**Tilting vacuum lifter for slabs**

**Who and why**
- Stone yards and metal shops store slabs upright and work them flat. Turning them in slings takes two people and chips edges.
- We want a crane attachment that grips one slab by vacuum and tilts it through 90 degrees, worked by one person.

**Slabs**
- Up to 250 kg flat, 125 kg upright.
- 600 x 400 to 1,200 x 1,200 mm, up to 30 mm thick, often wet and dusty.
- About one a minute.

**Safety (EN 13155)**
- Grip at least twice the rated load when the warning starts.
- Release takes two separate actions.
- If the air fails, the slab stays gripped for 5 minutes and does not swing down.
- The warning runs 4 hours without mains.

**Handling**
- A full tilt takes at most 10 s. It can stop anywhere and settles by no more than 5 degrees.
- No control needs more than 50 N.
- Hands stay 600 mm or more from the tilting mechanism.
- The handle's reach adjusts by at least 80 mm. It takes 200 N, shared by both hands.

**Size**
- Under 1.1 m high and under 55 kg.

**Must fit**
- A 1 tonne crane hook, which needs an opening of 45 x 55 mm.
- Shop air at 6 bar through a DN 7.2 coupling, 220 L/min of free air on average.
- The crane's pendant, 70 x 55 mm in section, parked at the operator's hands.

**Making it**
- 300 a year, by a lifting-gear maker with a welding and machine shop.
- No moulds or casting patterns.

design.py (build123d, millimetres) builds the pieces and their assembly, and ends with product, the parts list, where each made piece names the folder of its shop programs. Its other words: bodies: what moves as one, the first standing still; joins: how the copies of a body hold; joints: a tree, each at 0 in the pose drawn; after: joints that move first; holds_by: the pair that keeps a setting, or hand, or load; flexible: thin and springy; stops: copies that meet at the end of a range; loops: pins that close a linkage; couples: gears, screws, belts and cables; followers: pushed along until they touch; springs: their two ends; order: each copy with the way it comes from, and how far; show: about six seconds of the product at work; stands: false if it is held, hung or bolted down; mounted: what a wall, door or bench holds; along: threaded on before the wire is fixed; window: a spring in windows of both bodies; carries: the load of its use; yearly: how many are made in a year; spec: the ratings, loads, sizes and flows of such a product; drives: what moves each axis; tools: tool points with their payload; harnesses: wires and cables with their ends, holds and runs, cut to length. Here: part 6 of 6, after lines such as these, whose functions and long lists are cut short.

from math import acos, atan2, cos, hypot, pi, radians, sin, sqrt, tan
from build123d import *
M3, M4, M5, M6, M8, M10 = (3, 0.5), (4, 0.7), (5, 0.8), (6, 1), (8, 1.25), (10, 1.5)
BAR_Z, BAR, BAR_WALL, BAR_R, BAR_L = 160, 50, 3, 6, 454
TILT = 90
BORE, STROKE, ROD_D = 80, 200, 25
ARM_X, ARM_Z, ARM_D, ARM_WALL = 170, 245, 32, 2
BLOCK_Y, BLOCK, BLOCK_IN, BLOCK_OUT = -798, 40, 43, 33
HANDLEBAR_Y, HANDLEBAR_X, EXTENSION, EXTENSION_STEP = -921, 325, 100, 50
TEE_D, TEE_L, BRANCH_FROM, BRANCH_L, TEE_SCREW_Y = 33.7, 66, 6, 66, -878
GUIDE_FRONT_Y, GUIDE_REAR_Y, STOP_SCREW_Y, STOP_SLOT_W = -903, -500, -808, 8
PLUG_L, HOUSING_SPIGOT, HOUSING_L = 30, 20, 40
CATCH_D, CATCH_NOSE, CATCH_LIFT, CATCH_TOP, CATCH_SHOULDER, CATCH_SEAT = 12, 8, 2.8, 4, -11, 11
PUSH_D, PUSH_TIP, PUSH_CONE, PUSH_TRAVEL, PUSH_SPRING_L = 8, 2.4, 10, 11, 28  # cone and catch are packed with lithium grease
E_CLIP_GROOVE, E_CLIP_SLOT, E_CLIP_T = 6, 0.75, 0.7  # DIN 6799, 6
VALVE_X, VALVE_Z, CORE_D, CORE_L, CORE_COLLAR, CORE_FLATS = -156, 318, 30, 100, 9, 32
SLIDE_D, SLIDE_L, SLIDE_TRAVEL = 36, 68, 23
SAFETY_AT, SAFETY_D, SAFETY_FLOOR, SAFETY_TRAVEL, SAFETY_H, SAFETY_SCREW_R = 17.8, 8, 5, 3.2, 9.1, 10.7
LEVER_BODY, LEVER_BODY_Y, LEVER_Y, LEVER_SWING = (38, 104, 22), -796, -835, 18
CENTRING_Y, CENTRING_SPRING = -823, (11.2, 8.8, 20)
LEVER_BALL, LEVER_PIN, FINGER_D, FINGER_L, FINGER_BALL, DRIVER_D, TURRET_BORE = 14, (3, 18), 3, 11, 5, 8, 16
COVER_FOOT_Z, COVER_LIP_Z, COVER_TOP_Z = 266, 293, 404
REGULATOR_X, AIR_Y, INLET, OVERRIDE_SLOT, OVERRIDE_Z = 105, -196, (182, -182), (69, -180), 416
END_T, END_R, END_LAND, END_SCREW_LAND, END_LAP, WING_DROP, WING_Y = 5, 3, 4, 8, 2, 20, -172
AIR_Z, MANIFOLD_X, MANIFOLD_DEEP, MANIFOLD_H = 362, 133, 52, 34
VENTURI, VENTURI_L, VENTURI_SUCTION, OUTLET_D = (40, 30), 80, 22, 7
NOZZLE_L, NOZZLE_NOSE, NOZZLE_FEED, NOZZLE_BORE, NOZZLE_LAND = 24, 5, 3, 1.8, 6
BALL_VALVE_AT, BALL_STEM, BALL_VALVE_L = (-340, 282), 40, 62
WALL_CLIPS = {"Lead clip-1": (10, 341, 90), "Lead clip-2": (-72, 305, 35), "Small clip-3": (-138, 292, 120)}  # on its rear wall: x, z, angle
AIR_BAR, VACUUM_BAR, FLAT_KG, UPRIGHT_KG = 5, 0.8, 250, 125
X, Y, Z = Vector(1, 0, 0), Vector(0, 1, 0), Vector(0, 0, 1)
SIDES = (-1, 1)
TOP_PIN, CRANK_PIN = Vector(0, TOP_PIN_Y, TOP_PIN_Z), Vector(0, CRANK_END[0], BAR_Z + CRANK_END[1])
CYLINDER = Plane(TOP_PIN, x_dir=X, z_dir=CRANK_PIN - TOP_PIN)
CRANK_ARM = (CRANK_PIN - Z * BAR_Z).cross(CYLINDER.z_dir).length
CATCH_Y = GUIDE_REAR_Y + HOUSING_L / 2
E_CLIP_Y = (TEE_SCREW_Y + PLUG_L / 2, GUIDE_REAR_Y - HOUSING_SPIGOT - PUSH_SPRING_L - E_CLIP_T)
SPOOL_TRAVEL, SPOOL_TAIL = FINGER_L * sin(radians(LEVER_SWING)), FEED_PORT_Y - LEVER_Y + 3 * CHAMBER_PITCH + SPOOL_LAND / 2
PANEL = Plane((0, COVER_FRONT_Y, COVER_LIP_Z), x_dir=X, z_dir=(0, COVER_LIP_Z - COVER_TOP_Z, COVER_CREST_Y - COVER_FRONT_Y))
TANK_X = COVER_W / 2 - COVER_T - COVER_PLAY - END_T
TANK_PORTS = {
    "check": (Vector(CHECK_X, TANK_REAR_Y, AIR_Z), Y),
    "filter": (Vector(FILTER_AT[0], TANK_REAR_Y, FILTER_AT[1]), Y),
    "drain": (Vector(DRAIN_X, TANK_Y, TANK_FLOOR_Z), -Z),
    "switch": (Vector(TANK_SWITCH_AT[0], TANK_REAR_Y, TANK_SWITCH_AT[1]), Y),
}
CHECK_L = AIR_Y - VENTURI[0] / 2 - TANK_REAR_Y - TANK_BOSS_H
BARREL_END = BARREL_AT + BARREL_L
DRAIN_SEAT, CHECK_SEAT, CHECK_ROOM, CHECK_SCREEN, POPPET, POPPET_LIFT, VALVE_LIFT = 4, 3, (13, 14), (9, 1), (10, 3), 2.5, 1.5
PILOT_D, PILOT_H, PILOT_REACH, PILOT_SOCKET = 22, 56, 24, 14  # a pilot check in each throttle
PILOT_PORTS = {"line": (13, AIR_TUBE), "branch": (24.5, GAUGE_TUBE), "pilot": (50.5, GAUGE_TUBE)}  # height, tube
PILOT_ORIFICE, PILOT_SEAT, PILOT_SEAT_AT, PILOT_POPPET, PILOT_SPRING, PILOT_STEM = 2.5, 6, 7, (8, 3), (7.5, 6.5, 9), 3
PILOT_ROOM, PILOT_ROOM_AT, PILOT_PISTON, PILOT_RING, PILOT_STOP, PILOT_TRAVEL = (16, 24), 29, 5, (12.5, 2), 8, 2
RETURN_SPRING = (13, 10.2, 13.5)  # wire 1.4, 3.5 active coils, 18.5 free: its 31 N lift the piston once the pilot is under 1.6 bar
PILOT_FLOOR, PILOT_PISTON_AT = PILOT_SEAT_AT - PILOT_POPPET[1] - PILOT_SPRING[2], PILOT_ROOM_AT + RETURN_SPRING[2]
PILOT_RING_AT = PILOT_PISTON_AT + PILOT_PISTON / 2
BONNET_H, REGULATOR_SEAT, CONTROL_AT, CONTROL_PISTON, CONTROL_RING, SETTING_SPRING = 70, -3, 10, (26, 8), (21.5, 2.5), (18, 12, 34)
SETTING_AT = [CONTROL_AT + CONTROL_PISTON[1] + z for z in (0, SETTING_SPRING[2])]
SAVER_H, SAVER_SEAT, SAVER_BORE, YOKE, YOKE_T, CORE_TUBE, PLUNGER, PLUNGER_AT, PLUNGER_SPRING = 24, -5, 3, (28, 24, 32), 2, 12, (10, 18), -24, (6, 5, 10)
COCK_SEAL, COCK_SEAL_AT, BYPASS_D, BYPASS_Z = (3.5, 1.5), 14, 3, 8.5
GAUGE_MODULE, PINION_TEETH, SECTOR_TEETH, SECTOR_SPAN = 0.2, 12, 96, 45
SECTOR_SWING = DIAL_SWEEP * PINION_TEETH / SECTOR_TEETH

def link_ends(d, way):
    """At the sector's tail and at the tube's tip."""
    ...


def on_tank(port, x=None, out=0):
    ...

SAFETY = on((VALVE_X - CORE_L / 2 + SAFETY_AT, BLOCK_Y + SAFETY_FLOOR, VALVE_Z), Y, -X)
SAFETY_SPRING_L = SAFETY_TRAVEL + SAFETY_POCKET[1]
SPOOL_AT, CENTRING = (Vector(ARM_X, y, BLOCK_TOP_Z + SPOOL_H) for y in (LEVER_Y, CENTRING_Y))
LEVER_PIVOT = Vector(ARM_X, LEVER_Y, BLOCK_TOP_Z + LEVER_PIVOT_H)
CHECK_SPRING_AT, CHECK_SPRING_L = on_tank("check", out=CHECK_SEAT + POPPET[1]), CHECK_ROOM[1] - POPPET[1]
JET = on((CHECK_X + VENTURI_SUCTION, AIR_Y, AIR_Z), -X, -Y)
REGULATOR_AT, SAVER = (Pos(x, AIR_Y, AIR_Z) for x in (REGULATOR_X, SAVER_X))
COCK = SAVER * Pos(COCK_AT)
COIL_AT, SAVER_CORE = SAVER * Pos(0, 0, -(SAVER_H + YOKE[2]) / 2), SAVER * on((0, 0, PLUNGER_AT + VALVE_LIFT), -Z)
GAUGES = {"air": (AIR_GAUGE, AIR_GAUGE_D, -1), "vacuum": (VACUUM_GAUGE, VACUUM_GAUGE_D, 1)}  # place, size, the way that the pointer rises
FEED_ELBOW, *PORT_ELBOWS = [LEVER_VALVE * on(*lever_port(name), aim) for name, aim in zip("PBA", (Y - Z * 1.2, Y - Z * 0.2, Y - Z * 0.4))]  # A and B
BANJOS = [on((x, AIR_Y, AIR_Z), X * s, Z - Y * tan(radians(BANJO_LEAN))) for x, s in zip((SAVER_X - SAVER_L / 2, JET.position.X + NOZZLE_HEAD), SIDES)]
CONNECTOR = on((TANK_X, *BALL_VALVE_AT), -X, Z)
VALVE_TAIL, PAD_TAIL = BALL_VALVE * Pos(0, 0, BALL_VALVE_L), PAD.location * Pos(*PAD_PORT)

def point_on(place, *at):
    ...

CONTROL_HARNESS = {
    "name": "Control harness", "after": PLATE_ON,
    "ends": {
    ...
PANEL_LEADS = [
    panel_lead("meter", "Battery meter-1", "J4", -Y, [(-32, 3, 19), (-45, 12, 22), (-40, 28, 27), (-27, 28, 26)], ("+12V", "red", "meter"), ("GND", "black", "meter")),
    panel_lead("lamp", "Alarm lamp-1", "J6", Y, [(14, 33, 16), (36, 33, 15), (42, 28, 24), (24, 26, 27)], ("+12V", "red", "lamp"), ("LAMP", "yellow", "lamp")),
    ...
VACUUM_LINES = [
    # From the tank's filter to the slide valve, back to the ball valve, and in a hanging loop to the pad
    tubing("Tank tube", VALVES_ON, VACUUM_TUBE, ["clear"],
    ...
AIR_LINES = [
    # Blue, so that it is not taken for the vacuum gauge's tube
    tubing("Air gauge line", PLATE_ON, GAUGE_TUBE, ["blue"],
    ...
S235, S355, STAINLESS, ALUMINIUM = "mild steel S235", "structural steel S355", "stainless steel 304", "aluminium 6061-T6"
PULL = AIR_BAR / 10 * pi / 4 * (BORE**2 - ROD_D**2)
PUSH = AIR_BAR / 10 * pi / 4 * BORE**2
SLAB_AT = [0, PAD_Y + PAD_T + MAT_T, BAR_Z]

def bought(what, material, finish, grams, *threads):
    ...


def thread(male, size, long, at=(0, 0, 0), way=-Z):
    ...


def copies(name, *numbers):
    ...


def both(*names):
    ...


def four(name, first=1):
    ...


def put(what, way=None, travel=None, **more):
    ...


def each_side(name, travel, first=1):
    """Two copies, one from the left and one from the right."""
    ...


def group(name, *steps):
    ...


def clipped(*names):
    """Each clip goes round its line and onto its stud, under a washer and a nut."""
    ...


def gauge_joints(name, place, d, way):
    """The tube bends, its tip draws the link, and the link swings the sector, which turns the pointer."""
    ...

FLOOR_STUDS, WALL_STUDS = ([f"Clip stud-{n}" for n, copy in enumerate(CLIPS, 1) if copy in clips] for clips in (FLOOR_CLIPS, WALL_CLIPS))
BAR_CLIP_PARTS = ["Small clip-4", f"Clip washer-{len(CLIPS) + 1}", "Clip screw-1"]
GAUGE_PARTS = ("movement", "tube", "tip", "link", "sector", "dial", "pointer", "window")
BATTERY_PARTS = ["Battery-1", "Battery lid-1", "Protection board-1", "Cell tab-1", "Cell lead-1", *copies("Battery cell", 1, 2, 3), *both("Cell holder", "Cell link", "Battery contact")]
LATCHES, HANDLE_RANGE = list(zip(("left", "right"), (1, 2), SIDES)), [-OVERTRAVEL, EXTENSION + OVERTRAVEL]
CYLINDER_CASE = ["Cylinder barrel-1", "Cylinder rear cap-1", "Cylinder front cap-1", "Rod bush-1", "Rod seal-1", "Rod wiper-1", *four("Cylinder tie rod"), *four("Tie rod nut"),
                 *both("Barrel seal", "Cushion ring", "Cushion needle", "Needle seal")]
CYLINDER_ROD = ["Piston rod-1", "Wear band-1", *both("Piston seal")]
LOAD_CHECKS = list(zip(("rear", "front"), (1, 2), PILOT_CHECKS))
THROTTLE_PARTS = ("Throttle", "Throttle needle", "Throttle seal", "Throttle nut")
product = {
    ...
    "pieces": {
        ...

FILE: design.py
        "Weld stud": bought("weld stud M5 x 12, ISO 13918 PT, steel 4.8, copper plated", S235, "copper plated steel", 1.7, thread(True, M5, 10, (0, 0, 12))),
        "Guide stud": bought("plain weld pin 4 x 12, ISO 13918 UT, A2-50", STAINLESS, "stainless steel", 1.3),
        "Clip stud": bought("weld stud M3 x 8, ISO 13918 PT, steel 4.8, copper plated", S235, "copper plated steel", 0.43, thread(True, M3, 6, (0, 0, 8))),
    },
    "bodies": {
        "frame": ["Eye plate-1"],
        "pad": ["Cross bar-1", "Nut strip-1", "Crank-1", "Crank socket-1", "Pad base-1", "Pad seal-1", "Friction mat-1", "Bracket plate-1", "Pad hose tail-1", "Hose clamp-2",
                *both("Bush", "Bar cap", "Bracket upright"), *four("Flange"), *copies("Flange screw", *range(1, 17)), *copies("Lock screw", 1, 2, 3),
                *four("Pad screw"), *four("Pad buffer"), *four("Shoulder nut"), *both("Pad strainer"), "Sense fitting-1", *BAR_CLIP_PARTS],
        "cylinder": [*CYLINDER_CASE, *both(*THROTTLE_PARTS, "Pilot check", "Pilot spring", "Pilot return spring")],
        **{f"{end} check": [f"Pilot poppet-{n}"] for end, n, _ in LOAD_CHECKS},
        **{f"{end} pilot": [f"Pilot piston-{n}", f"Pilot seal-{n}"] for end, n, _ in LOAD_CHECKS},
        "rod": [*CYLINDER_ROD, "Rod fork-1", "Rod nut-1", *both("Thrust washer")],
        "crank pin": ["Pin-2", "Circlip-3", "Circlip-4"],
        "handlebar": ["Handlebar-1", *both("Guide tube", "Catch housing", "Guide plug", "Catch spring", "Button spring", "Tee run", "Tee branch", "Grip"),
                      *four("Tee screw"), "Holder back-1", "Holder front-1"],
        **{f"{side} button": [f"Push rod-{n}", f"Button cap-{n}", *copies("Push rod clip", n, n + 2)] for side, n, _ in LATCHES},
        **{f"{side} catch": [f"Catch-{n}"] for side, n, _ in LATCHES},
        "valve sleeve": ["Valve sleeve-1", *copies("Valve O-ring", 1, 2, 3)],
        "safety button": ["Safety button-1"],
        "lever": ["Tilt lever-1"],
        "spool": ["Spool-1"],
        "poppet": ["Check poppet-1"],
        "regulator knob": ["Regulator knob-1"],
        "regulator piston": ["Regulator piston-1", "Regulator seal-1"],
        "plunger": ["Saver plunger-1"],
        "override cock": ["Override cock-1", "Override seal-1"],
        "ball valve handle": ["Ball valve handle-1", "Stem seal-1"],
        **{f"{name} {part}": [f"{name.title()} gauge {part}-1"] for name in GAUGES for part in ("pointer", "sector", "link", "tip")},
    },
    "joins": [
        # MIG fillet welds on the steel, TIG on the stainless
        *[[leg, other, "weld"] for n, leg in ((1, "Left leg-1"), (2, "Right leg-1"))
          for other in ("Eye plate-1", f"Sleeve-{n}", f"Arm boss-{n}", *copies("Leg cap", 2 * n - 1, 2 * n))],
        *[[copy, "Eye plate-1", "weld"] for copy in (*both("Lug"), *four("Leg cap"))],
        ["Crank-1", "Crank socket-1", "weld"],
        *[[copy, other, "weld"] for copy in both("Bracket upright") for other in ("Crank socket-1", "Bracket plate-1")],
        *[[block, other, "weld"] for n, block in ((1, "Left block-1"), (2, "Right block-1"))
          for other in (f"Arm-{n}", "Cross tube-1", f"Inner conduit-{n}", f"Outer conduit-{n}")],
        *[[f"{conduit}-{n}", f"Arm-{n}", "weld"] for n in (1, 2) for conduit in ("Inner conduit", "Outer conduit")],
        ["Valve shelf-1", "Arm-2", "weld"],
        ["Guide stud-1", "Hose guide-1", "weld"],
        *[[f"Tank seat-{n}", f"Arm-{n}", "weld"] for n in (1, 2)],
        *[[copy, "Cross member-1", "weld"] for copy in both("Member tab")],
        *[[f"Tee run-{n}", other, "weld"] for n in (1, 2) for other in ("Handlebar-1", f"Tee branch-{n}")],
        *[[copy, "Holder back-1", "weld"] for copy in ("Handlebar-1", "Holder front-1")],
        *[[f"Catch housing-{n}", f"Guide tube-{n}", "solder"] for n in (1, 2)],  # silver-brazed with a torch
        *[[copy, "Handlebar-1", "press"] for copy in both("Grip")],
        *[[f"Button cap-{n}", f"Push rod-{n}", "press"] for n in (1, 2)],
        *[[plug, conduit, "press"] for plug, conduit in zip(four("Conduit plug"), ("Outer conduit-1", *both("Inner conduit"), "Outer conduit-2"))],
        *[[copy, "Tank shell-1", "weld"] for copy in ("Left tank end-1", "Right tank end-1", *both("Tank foot", "Weld stud"), *four("Tank boss"), "Sensor block-1",
                                                      *FLOOR_STUDS, *WALL_STUDS)],
        *[[copy, "Pad base-1", "glue"] for copy in ("Pad seal-1", "Friction mat-1")],  # double-sided tape
        *[[f"Cover spacer-{n}", f"{side} tank end-1", "glue"] for n, side in ((1, "Left"), (2, "Right"))],
        *[[copy, "Cross bar-1", "press"] for copy in both("Bar cap")],
        *[[copy, "Battery base-1", "press"] for copy in both("Base insert")],  # knurled, and set with heat
        *[[copy, "Battery base-1", "glue"] for copy in both("Contact blade")],  # epoxy
        *[[copy, "Instrument plate-1", "press"] for copy in four("Standoff") + four("Clinch nut")],  # clinched
        *[[copy, "Pad base-1", "press"] for copy in both("Pad strainer")],
        ["Check screen-1", "Check valve-1", "press"],
        ["Diffuser-1", "Venturi-1", "press"],
        ["Regulator element-1", "Regulator-1", "press"],
        ["Rod wiper-1", "Cylinder front cap-1", "press"],
        *[[f"Cushion ring-{n}", f"Cylinder {end} cap-1", "snap"] for n, end in ((1, "rear"), (2, "front"))],
        *[[f"{gauge} window-1", f"{gauge}-1", "press"] for gauge in ("Air gauge", "Vacuum gauge")],
        *[[f"{gauge} tube-1", f"{gauge} {part}-1", "solder"] for gauge in ("Air gauge", "Vacuum gauge") for part in ("movement", "tip")],
        *[[copy, f"Pin-{n}", "snap"] for n in (1, 2) for copy in copies("Circlip", 2 * n - 1, 2 * n)],
        ["Battery-1", "Battery base-1", "snap"],
        ["Battery lid-1", "Battery-1", "weld"],  # ultrasonic
        *[[strip, f"Battery cell-{n}", "weld"] for strip, cells in {"Cell tab-1": [1], "Cell link-1": [1, 2], "Cell link-2": [2, 3], "Cell lead-1": [3]}.items()
          for n in cells],  # spot welds
        *[[holder, f"Battery cell-{n}", "press"] for holder in both("Cell holder") for n in (1, 2, 3)],
        *[[copy, "Protection board-1", "solder"] for copy in ("Cell tab-1", "Cell lead-1", *both("Battery contact"))],
        *[[copy, f"Switch board-{n}", "solder"] for n in (1, 2) for copy in (f"Switch sensor-{n}", *copies("Switch trimmer", 2 * n - 1, 2 * n))],
        *[[copy, "Alarm housing-1", "snap"] for copy in ("Battery meter-1", "Mode switch-1")],
    ],
    "joints": [
        {"name": "tilt", "type": "hinge", "on": "frame", "moves": "pad", "at": [0, 0, BAR_Z], "axis": [-1, 0, 0], "range": [0, TILT]},
        {"name": "cylinder swing", "type": "hinge", "on": "frame", "moves": "cylinder", "at": list(TOP_PIN), "axis": [-1, 0, 0]},
        {"name": "stroke", "type": "slide", "on": "cylinder", "moves": "rod", "at": list(CYLINDER.offset(BARREL_END).origin), "axis": list(-CYLINDER.z_dir), "range": [0, STROKE]},
        {"name": "crank pin", "type": "hinge", "on": "rod", "moves": "crank pin", "at": list(CRANK_PIN), "axis": [1, 0, 0]},  # the pin floats in fork and crank
        *[{"name": f"{end} {part}", "type": "slide", "on": "cylinder", "moves": f"{end} {part}", "at": list((place * Pos(0, 0, z)).position), "axis": list(-Plane(place).z_dir),
           "range": [0, travel]} for end, _, place in LOAD_CHECKS for part, z, travel in (("pilot", PILOT_RING_AT, PILOT_TRAVEL), ("check", PILOT_ROOM_AT, VALVE_LIFT))],
        {"name": "extension", "type": "slide", "on": "frame", "moves": "handlebar", "at": [ARM_X, BLOCK_Y, ARM_Z], "axis": [0, -1, 0], "range": HANDLE_RANGE,
         "after": {"left button": PUSH_TRAVEL, "right button": PUSH_TRAVEL}, "holds_by": ["Catch-2", "Arm-2"]},  # the left catch holds too; each has its own button
        *[{"name": f"{side} button", "type": "slide", "on": "handlebar", "moves": f"{side} button", "at": [s * ARM_X, TEE_SCREW_Y, ARM_Z], "axis": [0, 1, 0],
           "range": [0, PUSH_TRAVEL]} for side, _, s in LATCHES],
        *[{"name": f"{side} catch", "type": "slide", "on": "handlebar", "moves": f"{side} catch", "at": [s * ARM_X, CATCH_Y, ARM_Z], "axis": [0, 0, 1],
           "range": [0, CATCH_LIFT]} for side, _, s in LATCHES],
        {"name": "safety", "type": "slide", "on": "frame", "moves": "safety button", "at": list(SAFETY.position), "axis": [0, -1, 0], "range": [0, SAFETY_TRAVEL]},
        {"name": "release", "type": "slide", "on": "frame", "moves": "valve sleeve", "at": [VALVE_X, BLOCK_Y, VALVE_Z], "axis": [-1, 0, 0], "range": [0, SLIDE_TRAVEL],
         "after": {"safety": SAFETY_TRAVEL}, "holds_by": ["Valve O-ring-1", "Valve core-1"]},  # when it is on, the safety button bars it too
        {"name": "lever", "type": "hinge", "on": "frame", "moves": "lever", "at": list(LEVER_PIVOT), "axis": [1, 0, 0], "range": [-LEVER_SWING, LEVER_SWING]},
        {"name": "spool", "type": "slide", "on": "frame", "moves": "spool", "at": list(SPOOL_AT), "axis": [0, 1, 0], "range": [-SPOOL_TRAVEL, SPOOL_TRAVEL]},
        {"name": "check", "type": "slide", "on": "frame", "moves": "poppet", "at": list(CHECK_SPRING_AT.position), "axis": [0, 1, 0], "range": [0, POPPET_LIFT], "holds_by": "load"},
        {"name": "pressure", "type": "screw", "on": "frame", "moves": "regulator knob", "at": list(REGULATOR_AT.position + Z * BONNET_H), "axis": [0, 0, -1], "pitch": M8[1],
         "range": [-1800, 720]},
        {"name": "regulator", "type": "slide", "on": "frame", "moves": "regulator piston", "at": list(REGULATOR_AT.position + Z * CONTROL_AT), "axis": [0, 0, 1],
         "range": [0, VALVE_LIFT], "holds_by": "load"},
        {"name": "air saver", "type": "slide", "on": "frame", "moves": "plunger", "at": list(SAVER_CORE.position), "axis": [0, 0, 1], "range": [0, VALVE_LIFT]},
        {"name": "override", "type": "hinge", "on": "frame", "moves": "override cock", "at": list(COCK.position + Z * COCK_SEAL_AT), "axis": [0, 0, 1], "range": [0, 90],
         "holds_by": ["Override seal-1", "Air saver-1"]},
        {"name": "ball valve", "type": "hinge", "on": "frame", "moves": "ball valve handle", "at": [TANK_X + END_T + BALL_STEM, *BALL_VALVE_AT], "axis": [0, 0, -1],
         "range": [0, 90], "holds_by": ["Stem seal-1", "Ball valve-1"]},  # the seats on the ball give most of the friction
        *[joint for name, gauge in GAUGES.items() for joint in gauge_joints(name, *gauge)],
    ],
    "couples": [{"follows": f"{name} pointer", "drive": f"{name} sector", "ratio": SECTOR_TEETH / PINION_TEETH,
                 "between": [f"{name.title()} gauge {part}-1" for part in ("pointer", "sector")]} for name in GAUGES],
    "loops": [
        {"between": ["crank pin", "pad"], "at": list(CRANK_PIN), "axis": [1, 0, 0]},
        {"between": ["spool", "lever"], "type": "slot", "along": [0, 0, 1], "at": list(LEVER_PIVOT - Z * FINGER_L), "axis": [1, 0, 0]},
        *[{"between": [f"{name} link", f"{name} sector"], "at": list((place * Pos(link_ends(d, way)[0])).position), "axis": list(PANEL.z_dir)}
          for name, (place, d, way) in GAUGES.items()],
    ],
    "stops": [
        {"joint": "tilt", "at": 0, "between": ["Piston rod-1", "Cylinder front cap-1"]},
        {"joint": "tilt", "at": TILT, "between": ["Piston rod-1", "Cylinder rear cap-1"]},
        *[{"joint": "extension", "at": at, "between": ["Guide tube-2", "Stop screw-2"]} for at in HANDLE_RANGE],
        *[{"joint": f"{side} button", "at": 0, "between": [f"Push rod clip-{n}", f"Guide plug-{n}"]} for side, n, _ in LATCHES],
        *[{"joint": f"{side} button", "at": PUSH_TRAVEL, "between": [f"Push rod-{n}", f"Catch housing-{n}"]} for side, n, _ in LATCHES],
        {"joint": "safety", "at": 0, "between": ["Safety button-1", "Retaining screw-1"]},
        {"joint": "safety", "at": SAFETY_TRAVEL, "between": ["Safety button-1", "Valve core-1"]},
        {"joint": "release", "at": 0, "between": ["Valve sleeve-1", "Valve core-1"]},
        {"joint": "release", "at": SLIDE_TRAVEL, "between": ["Valve sleeve-1", "Valve bracket-1"]},
    ],
    "followers": [*[{"joint": f"{side} catch", "between": [f"Catch-{n}", f"Push rod-{n}"], "toward": -1} for side, n, _ in LATCHES],
                  *[{"joint": f"{end} check", "between": [f"Pilot poppet-{n}", f"Pilot piston-{n}"], "toward": -1} for end, n, _ in LOAD_CHECKS]],
    "springs": [
        *[{"copy": f"Catch spring-{n}", "from": ["handlebar", [s * ARM_X, CATCH_Y, ARM_Z + CATCH_SEAT]], "to": [f"{side} catch", [s * ARM_X, CATCH_Y, ARM_Z + CATCH_TOP]]}
          for side, n, s in LATCHES],
        *[{"copy": f"Button spring-{n}", "from": ["handlebar", [s * ARM_X, GUIDE_REAR_Y - HOUSING_SPIGOT, ARM_Z]],
           "to": [f"{side} button", [s * ARM_X, E_CLIP_Y[1] + E_CLIP_T, ARM_Z]]} for side, n, s in LATCHES],
        {"copy": "Safety spring-1", "from": ["frame", list(SAFETY.position)], "to": ["safety button", list(SAFETY.position + Y * SAFETY_SPRING_L)]},
        {"copy": "Centring spring-1", "from": ["frame", list(CENTRING)], "to": ["spool", list(CENTRING + Y * CENTRING_SPRING[2])], "window": True},
        {"copy": "Check spring-1", "from": ["frame", list(CHECK_SPRING_AT.position + Y * CHECK_SPRING_L)], "to": ["poppet", list(CHECK_SPRING_AT.position)]},
        *[{"copy": f"{spring}-{n}", "from": ["cylinder", list((place * Pos(0, 0, seat)).position)], "to": [f"{end} {part}", list((place * Pos(0, 0, seat + size[2])).position)]}
          for end, n, place in LOAD_CHECKS
          for spring, part, seat, size in (("Pilot spring", "check", PILOT_FLOOR, PILOT_SPRING), ("Pilot return spring", "pilot", PILOT_ROOM_AT, RETURN_SPRING))],
        {"copy": "Regulator spring-1", "from": ["regulator piston", list(REGULATOR_AT.position + Z * SETTING_AT[0])],
         "to": ["regulator knob", list(REGULATOR_AT.position + Z * SETTING_AT[1])]},
        {"copy": "Saver spring-1", "from": ["frame", list(SAVER_CORE.position)], "to": ["plunger", list(SAVER_CORE.position - Z * PLUNGER_SPRING[2])]},
    ],
    "drives": [
        # The cylinder's pull and push at 5 bar on the crank's shortest lever arm, which is with the pad upright; its pilot checks lock it when the air fails
        {"joint": "tilt", "by": ["Cylinder barrel-1", "Piston rod-1"], "rated": round(PULL * CRANK_ARM / 1000), "peak": round(PUSH * CRANK_ARM / 1000), "speed": 18, "brake": True},
        {"joint": "air saver", "by": ["Saver coil-1", "Saver plunger-1"], "rated": 6, "peak": 6, "speed": 100, "brake": False},  # estimated for a 2.5 W coil
    ],
    "tools": [{"on": "Pad base-1", "at": SLAB_AT, "payload_kg": FLAT_KG}],  # with the pad flat; upright it is rated for half
    "carries": [{"on": ["Pad base-1"], "newtons": round(FLAT_KG * 9.81)}],
    # Supplies: shop air, 180 l/min, at the air plug, all of it through the filter-regulator, which is set to 5 bar; the lever valve's exhausts are free.
    # Battery, 12 V 2 Ah, 0.33 A: its own 4 A cut-off guards the two wires to the alarm board, and the 1 A fuse there all the others.
    # The horn warns of a pad between 5 and 53 kPa, a tank under 53 and a low battery; with no slab it is silent, and the lamp is lit.
    "harnesses": [CONTROL_HARNESS, *PANEL_LEADS, *VACUUM_LINES, *AIR_LINES],
    "order": [
        put("Eye plate-1"), put(["Left leg-1", "Right leg-1"], -Z, 30), put(four("Leg cap"), Z, 5), put(both("Lug"), -Y, 30),
        put(both("Sleeve"), -Z, 30), put(both("Arm boss"), -Y, 40),
        group("cross member", put("Cross member-1"), put(both("Member tab"), Y, 10)),
        put("@cross member", Y, 40), put(both("Arm stub"), -Y, 30), put(both("Stub washer"), Y, 10), put(both("Stub screw"), Y, 35),
        *each_side("Bush", 80),
        *[step for n in range(4) for step in (put(f"Flange-{n + 1}", X * SIDES[n % 2], 20), put(four("Flange screw", 4 * n + 1), X * SIDES[n % 2], 20))],
        group("cylinder", put(CYLINDER_CASE + CYLINDER_ROD), put("Rod nut-1", CYLINDER.z_dir, 45), put("Rod fork-1", CYLINDER.z_dir, 40),
              *[put([f"{part}-{n}" for part in THROTTLE_PARTS], -CYLINDER.y_dir, 20) for n in (1, 2)],
              *[put([f"Pilot {part}-{n}" for part in ("check", "poppet", "spring", "piston", "seal", "return spring")], Plane(place).z_dir, 20) for _, n, place in LOAD_CHECKS]),
        put("@cylinder", -Y, 120), put("Pin-1", -X, 60), *each_side("Circlip", 10),
        group("bracket", put("Crank socket-1"), put("Crank-1", X, 70), *each_side("Bracket upright", 20), put("Bracket plate-1", Y, 20)),
        put("@bracket", -Z, 200), put(both("Thrust washer"), -Y, 50), put("Pin-2", -X, 60), *each_side("Circlip", 10, 3),
        put("Cross bar-1", -X, 480), put("Nut strip-1", -X, 440), put(copies("Lock screw", 1, 2, 3), -Z, 45), *each_side("Bar cap", 25),
        group("pad", put("Pad base-1"), put(four("Pad screw"), Y, 45), put(both("Pad strainer"), Y, 10), put("Pad seal-1", Y, 20), put("Friction mat-1", Y, 20),
              put(four("Pad buffer"), -Y, 35), put(["Pad hose tail-1", "Sense fitting-1"], -Y, 20)),
        put("@pad", Y, 50), put(four("Shoulder nut"), -Y, 28),
        group("hose guide", put("Hose guide-1"), put("Guide stud-1", -Y, 10)), put("@hose guide", -Y, 60), put(both("Guide screw"), -Y, 15),
        *[group(f"{side} push rod", put(f"Push rod-{n}"), put(copies("Push rod clip", n, n + 2), -X, 12), put(f"Button spring-{n}", Y, 90)) for side, n, _ in LATCHES],
        *[group(f"{side} guide", put(f"Guide tube-{n}"), put(f"Catch housing-{n}", Y, 30), put(f"Catch spring-{n}", -Z, 30), put(f"Catch-{n}", -Z, 25),
                put(f"@{side} push rod", -Y, 450), put(f"Guide plug-{n}", -Y, 95), put(f"Arm bush-{n}", -Y, 160)) for side, n, _ in LATCHES],
        group("handle frame", put("Cross tube-1"), put("Left block-1", -X, 20), put("Right block-1", X, 20), put(both("Arm"), Y, 30),
              put(both("Inner conduit", "Outer conduit"), Z, 30), put(["Valve shelf-1", *both("Tank seat")], Z, 10), put(four("Conduit plug"), Y, 15),
              put(copies("Slot grommet", *range(1, 7)), Z, 12), put(copies("Slot grommet", 7, 8), -Z, 12)),
        group("handle", put("Holder back-1"), put("Holder front-1", -Y - Z, 20), put("Handlebar-1", Y, 20), *each_side("Tee run", 200), put(both("Tee branch"), Y, 20),
              put("@left guide", Y, 100), put("@right guide", Y, 100), put(both("Tee screw"), Z, 20), put(copies("Tee screw", 3, 4), -Z, 20), *each_side("Grip", 130),
              put("@handle frame", Y, 370, aside={**{copy: [0, 0, CATCH_LIFT] for copy in both("Catch")},
                                                  **{copy: [0, PUSH_TRAVEL, 0] for copy in (*both("Push rod"), *four("Push rod clip"))}}),
              put(both("Stop screw"), -Z, 20), put(both("Button cap"), -Y, 10)),
        put("@handle", -Y, 70), put(both("Cross bolt"), Z, 45), put(both("Cross bolt nut"), -Z, 10),
        put("Valve bracket-1", Z, 20), put(both("Bracket screw"), Z, 20),
        group("valve sleeve", put("Valve sleeve-1"), *each_side("Valve O-ring", 35), put("Valve O-ring-3", X, 10)),
        group("slide valve", put("Valve core-1"), put("@valve sleeve", -X, 100),
              put("Safety spring-1", Y, 20), put("Safety button-1", Y, 20), put("Retaining screw-1", -X, 20)),
        put("@slide valve", Z, 45), *each_side("Valve elbow", 20),
        group("lever valve", put(["Lever valve-1", "Spool-1", "Centring spring-1", "Lever pin-1", "Lever socket-1", "Tilt lever-1"]),
              put(both("Exhaust silencer"), -X, 15), put("Long elbow-1", -X, 15), put("Port elbow-1", X, 15), put("Long elbow-2", X, 30)),
        put("@lever valve", Z, 20), put(copies("Lever valve screw", 1, 2, 3), Z, 30),
        group("venturi", put("Venturi-1"), put("Diffuser-1", X, 65), put("Nozzle O-ring-1", X, 10), put("Nozzle-1", X, 30), put("Silencer-1", -X, 15),
              put("Banjo elbow-2", X, 15), put(["Check valve-1", "Check screen-1", "Check poppet-1", "Check spring-1"], -Y, 15)),
        group("air train", put("Manifold-1"), put("Nipple-1", -X, 15), put(["Regulator-1", *[f"Regulator {part}-1" for part in ("piston", "seal", "spring", "knob", "bowl", "element")]], -X, 15),
              put("Nipple-2", -X, 15), put(["Air saver-1", "Saver plunger-1", "Saver spring-1", "Saver coil-1", "Saver yoke-1", "Override cock-1", "Override seal-1"], -X, 15),
              put("Banjo elbow-1", -X, 15), put(["Air gauge tap-1", "Manifold plug-1"], -Y, 15), put("Port elbow-2", Y, 15), put("Air plug-1", Z, 15)),
        group("battery base", put("Battery base-1"), put(both("Contact blade"), Y, 75), put(both("Base insert"), -X, 10)),
        group("alarm", put("Alarm housing-1"), put(["Battery meter-1", "Mode switch-1", "Alarm lamp-1", "Horn-1", "Horn disc-1", "Horn board-1"], PANEL.z_dir, 25),
              put(["Lamp nut-1", "Horn nut-1"], -PANEL.z_dir, 40)),
        group("instruments", put("Instrument plate-1"), put(four("Standoff") + four("Clinch nut"), -PANEL.z_dir, 10), put("Grommet-1", PANEL.z_dir, 10),
              put("Alarm board-1", PANEL.z_dir, 10), put(four("Board screw"), PANEL.z_dir, 10),
              *[put([f"{gauge}-1", *[f"{gauge} {part}-1" for part in GAUGE_PARTS]], PANEL.z_dir, 15) for gauge in ("Air gauge", "Vacuum gauge")],
              put(["Air gauge elbow-1", "Vacuum gauge elbow-1"], -PANEL.z_dir, 15)),
        group("control box", put("Tank shell-1"), *[put(f"Tank boss-{n}", way, 15) for n, (_, way) in enumerate(TANK_PORTS.values(), 1)], put(both("Tank foot"), -Z, 15),
              put("Left tank end-1", -X, 15), put("Right tank end-1", X, 15), put(both("Weld stud"), -Y, 15),
              put(FLOOR_STUDS, -Z, 15), put([*WALL_STUDS, "Sensor block-1"], Y, 15),
              put("Drain plug-1", -Z, 15), *each_side("Sense elbow", 15), put("@venturi", Y, 15), put("Nipple-3", Y, 15),
              put(["Vacuum filter-1", "Filter bowl-1", "Filter element-1"], Y, 15), put("Filter elbow-1", Y, 15),  # the head is screwed on with its bowl off
              *[put([f"Vacuum switch-{n}", f"Switch sensor-{n}", f"Switch board-{n}", *copies("Switch trimmer", 2 * n - 1, 2 * n)], Y, 15) for n in (1, 2)],
              put("@air train", Y, 80), put(both("Manifold screw"), X, 20),
              put(["Ball valve-1", "Ball valve handle-1", *both("Ball seat"), "Stem seal-1"], X, 20),
              put("Bulkhead connector-1", -X, 15), put("Valve hose tail-1", X, 15),
              put("@instruments", -Y, 60), put(both("Plate washer"), -Y, 12), put(both("Plate nut"), -Y, 12),
              put("@battery base", Y, 80), put(both("Base screw"), -X, 20), *clipped("Harness clip-1", *both("Small clip"), *WALL_CLIPS),
              put("@alarm", PANEL.z_dir, 20), put(four("Alarm screw"), PANEL.z_dir, 45)),
        put("@control box", Z, 40), put(four("Tank washer"), -Z, 35), put(four("Tank screw"), -Z, 45), *clipped("Tube clip-1"),
        *[put(what, -Y, 15) for what in BAR_CLIP_PARTS], put("Hose clamp-1", X, 30), put("Hose clamp-2", -Y, 30),
        *each_side("Cover spacer", 5), put("Cover-1", Z, 190), *each_side("Cover screw", 15), put(BATTERY_PARTS, Y, 80),
    ],
    "show": [
        {"move": {"air sector": SECTOR_SWING * AIR_BAR / 10, "check": POPPET_LIFT, "vacuum sector": SECTOR_SWING * VACUUM_BAR}, "seconds": 0.5},
        {"move": {"air saver": VALVE_LIFT, "check": 0, "lever": -LEVER_SWING, "rear pilot": PILOT_TRAVEL}, "seconds": 0.2},
        {"move": {"tilt": TILT}, "seconds": 1.7}, {"move": {"lever": 0, "rear pilot": 0}, "seconds": 0.2},
        {"move": {"safety": SAFETY_TRAVEL, "left button": PUSH_TRAVEL, "right button": PUSH_TRAVEL}, "seconds": 0.2},
        {"move": {"release": SLIDE_TRAVEL, "extension": EXTENSION, "ball valve": 90, "override": 90, "vacuum sector": 0}, "seconds": 0.6},
        {"move": {"release": 0, "extension": 0, "ball valve": 0, "override": 0, "vacuum sector": SECTOR_SWING * VACUUM_BAR}, "seconds": 0.6},
        {"move": {"safety": 0, "left button": 0, "right button": 0}, "seconds": 0.2},
        {"move": {"lever": LEVER_SWING, "front pilot": PILOT_TRAVEL}, "seconds": 0.2},
        {"move": {"tilt": 0}, "seconds": 1.7}, {"move": {"lever": 0, "front pilot": 0}, "seconds": 0.2},
    ],

    "spec": {
        "size": [660, 1090, 965],
        "grams": 49000,
        "volts": 12, "watts": 4, "run_hours": 2,
        "mates": [["Manifold-1", "G1/4 port", [*INLET, AIR_Z + MANIFOLD_H / 2], [0, 0, 1]], ["Pad base-1", "G1/4 port", list(PAD_TAIL.position), [0, -1, 0]],
                  ["Tank boss-3", "G1/4 port", list(on_tank("drain").position), [0, 0, -1]], ["Piston rod-1", "rod thread M20x1.5"], ["Rod fork-1", "rod end M20x1.5"]],
        "work": [{"drive": "stroke", "by": "fluid", "out": "tilt", "travel": TILT, "newtons": round(UPRIGHT_KG * 9.81 * (SLAB_AT[1] + 15)), "rated": round(PULL)}],  # a slab 30 thick
        "loads": [{"on": "Pad base-1", "newtons": round(UPRIGHT_KG * 9.81), "way": [0, 0, -1], "at": SLAB_AT}, {"in": "Manifold-1", "bar": AIR_BAR},
                  {"in": "Tank shell-1", "bar": VACUUM_BAR}],  # on the tank it acts from outside
        "flows": [{"of": "air", "bar": AIR_BAR, "in": list((JET * Pos(0, 0, -4)).position), "out": list((JET * Pos(0, 0, VENTURI_L - 10)).position), "bore": NOZZLE_BORE},
                  {"of": "vacuum", "bar": VACUUM_BAR, "in": [VALVE_X - CORE_L / 2 + 14, BLOCK_Y, VALVE_Z], "out": [VALVE_X + CORE_L / 2 - 14, BLOCK_Y, VALVE_Z],
                   "open": {"release": 0}, "shut": {"safety": SAFETY_TRAVEL, "release": SLIDE_TRAVEL}},
                  {"of": "vacuum", "bar": VACUUM_BAR, "in": list(on_tank("check").position), "out": list(on_tank("check", out=CHECK_L).position),
                   "open": {"check": POPPET_LIFT}, "shut": {"check": 0}},
                  {"of": "vacuum", "bar": VACUUM_BAR, "in": list(VALVE_TAIL.position), "out": list(CONNECTOR.position), "open": {"ball valve": 0}, "shut": {"ball valve": 90}},
                  *[{"of": "air", "bar": AIR_BAR, "in": [*INLET, COVER_TOP_Z], "out": list(BANJOS[0].position), "open": way, "shut": {"air saver": VALVE_LIFT}}
                    for way in ({"air saver": 0}, {"air saver": VALVE_LIFT, "override": 90})],
                  *[{"of": "air", "bar": AIR_BAR, "in": list(FEED_ELBOW.position), "out": list(port.position), "open": {"lever": -s * LEVER_SWING}, "shut": {"lever": 0}}
                    for s, port in zip(SIDES, PORT_ELBOWS)],
                  *[{"of": "air", "bar": AIR_BAR, "in": list(place.position), "out": point_on(place, PILOT_REACH, 0, PILOT_PORTS["line"][0]), "open": {f"{end} pilot": PILOT_TRAVEL},
                     "shut": {f"{end} pilot": 0}} for end, n, place in LOAD_CHECKS]],
    },
}
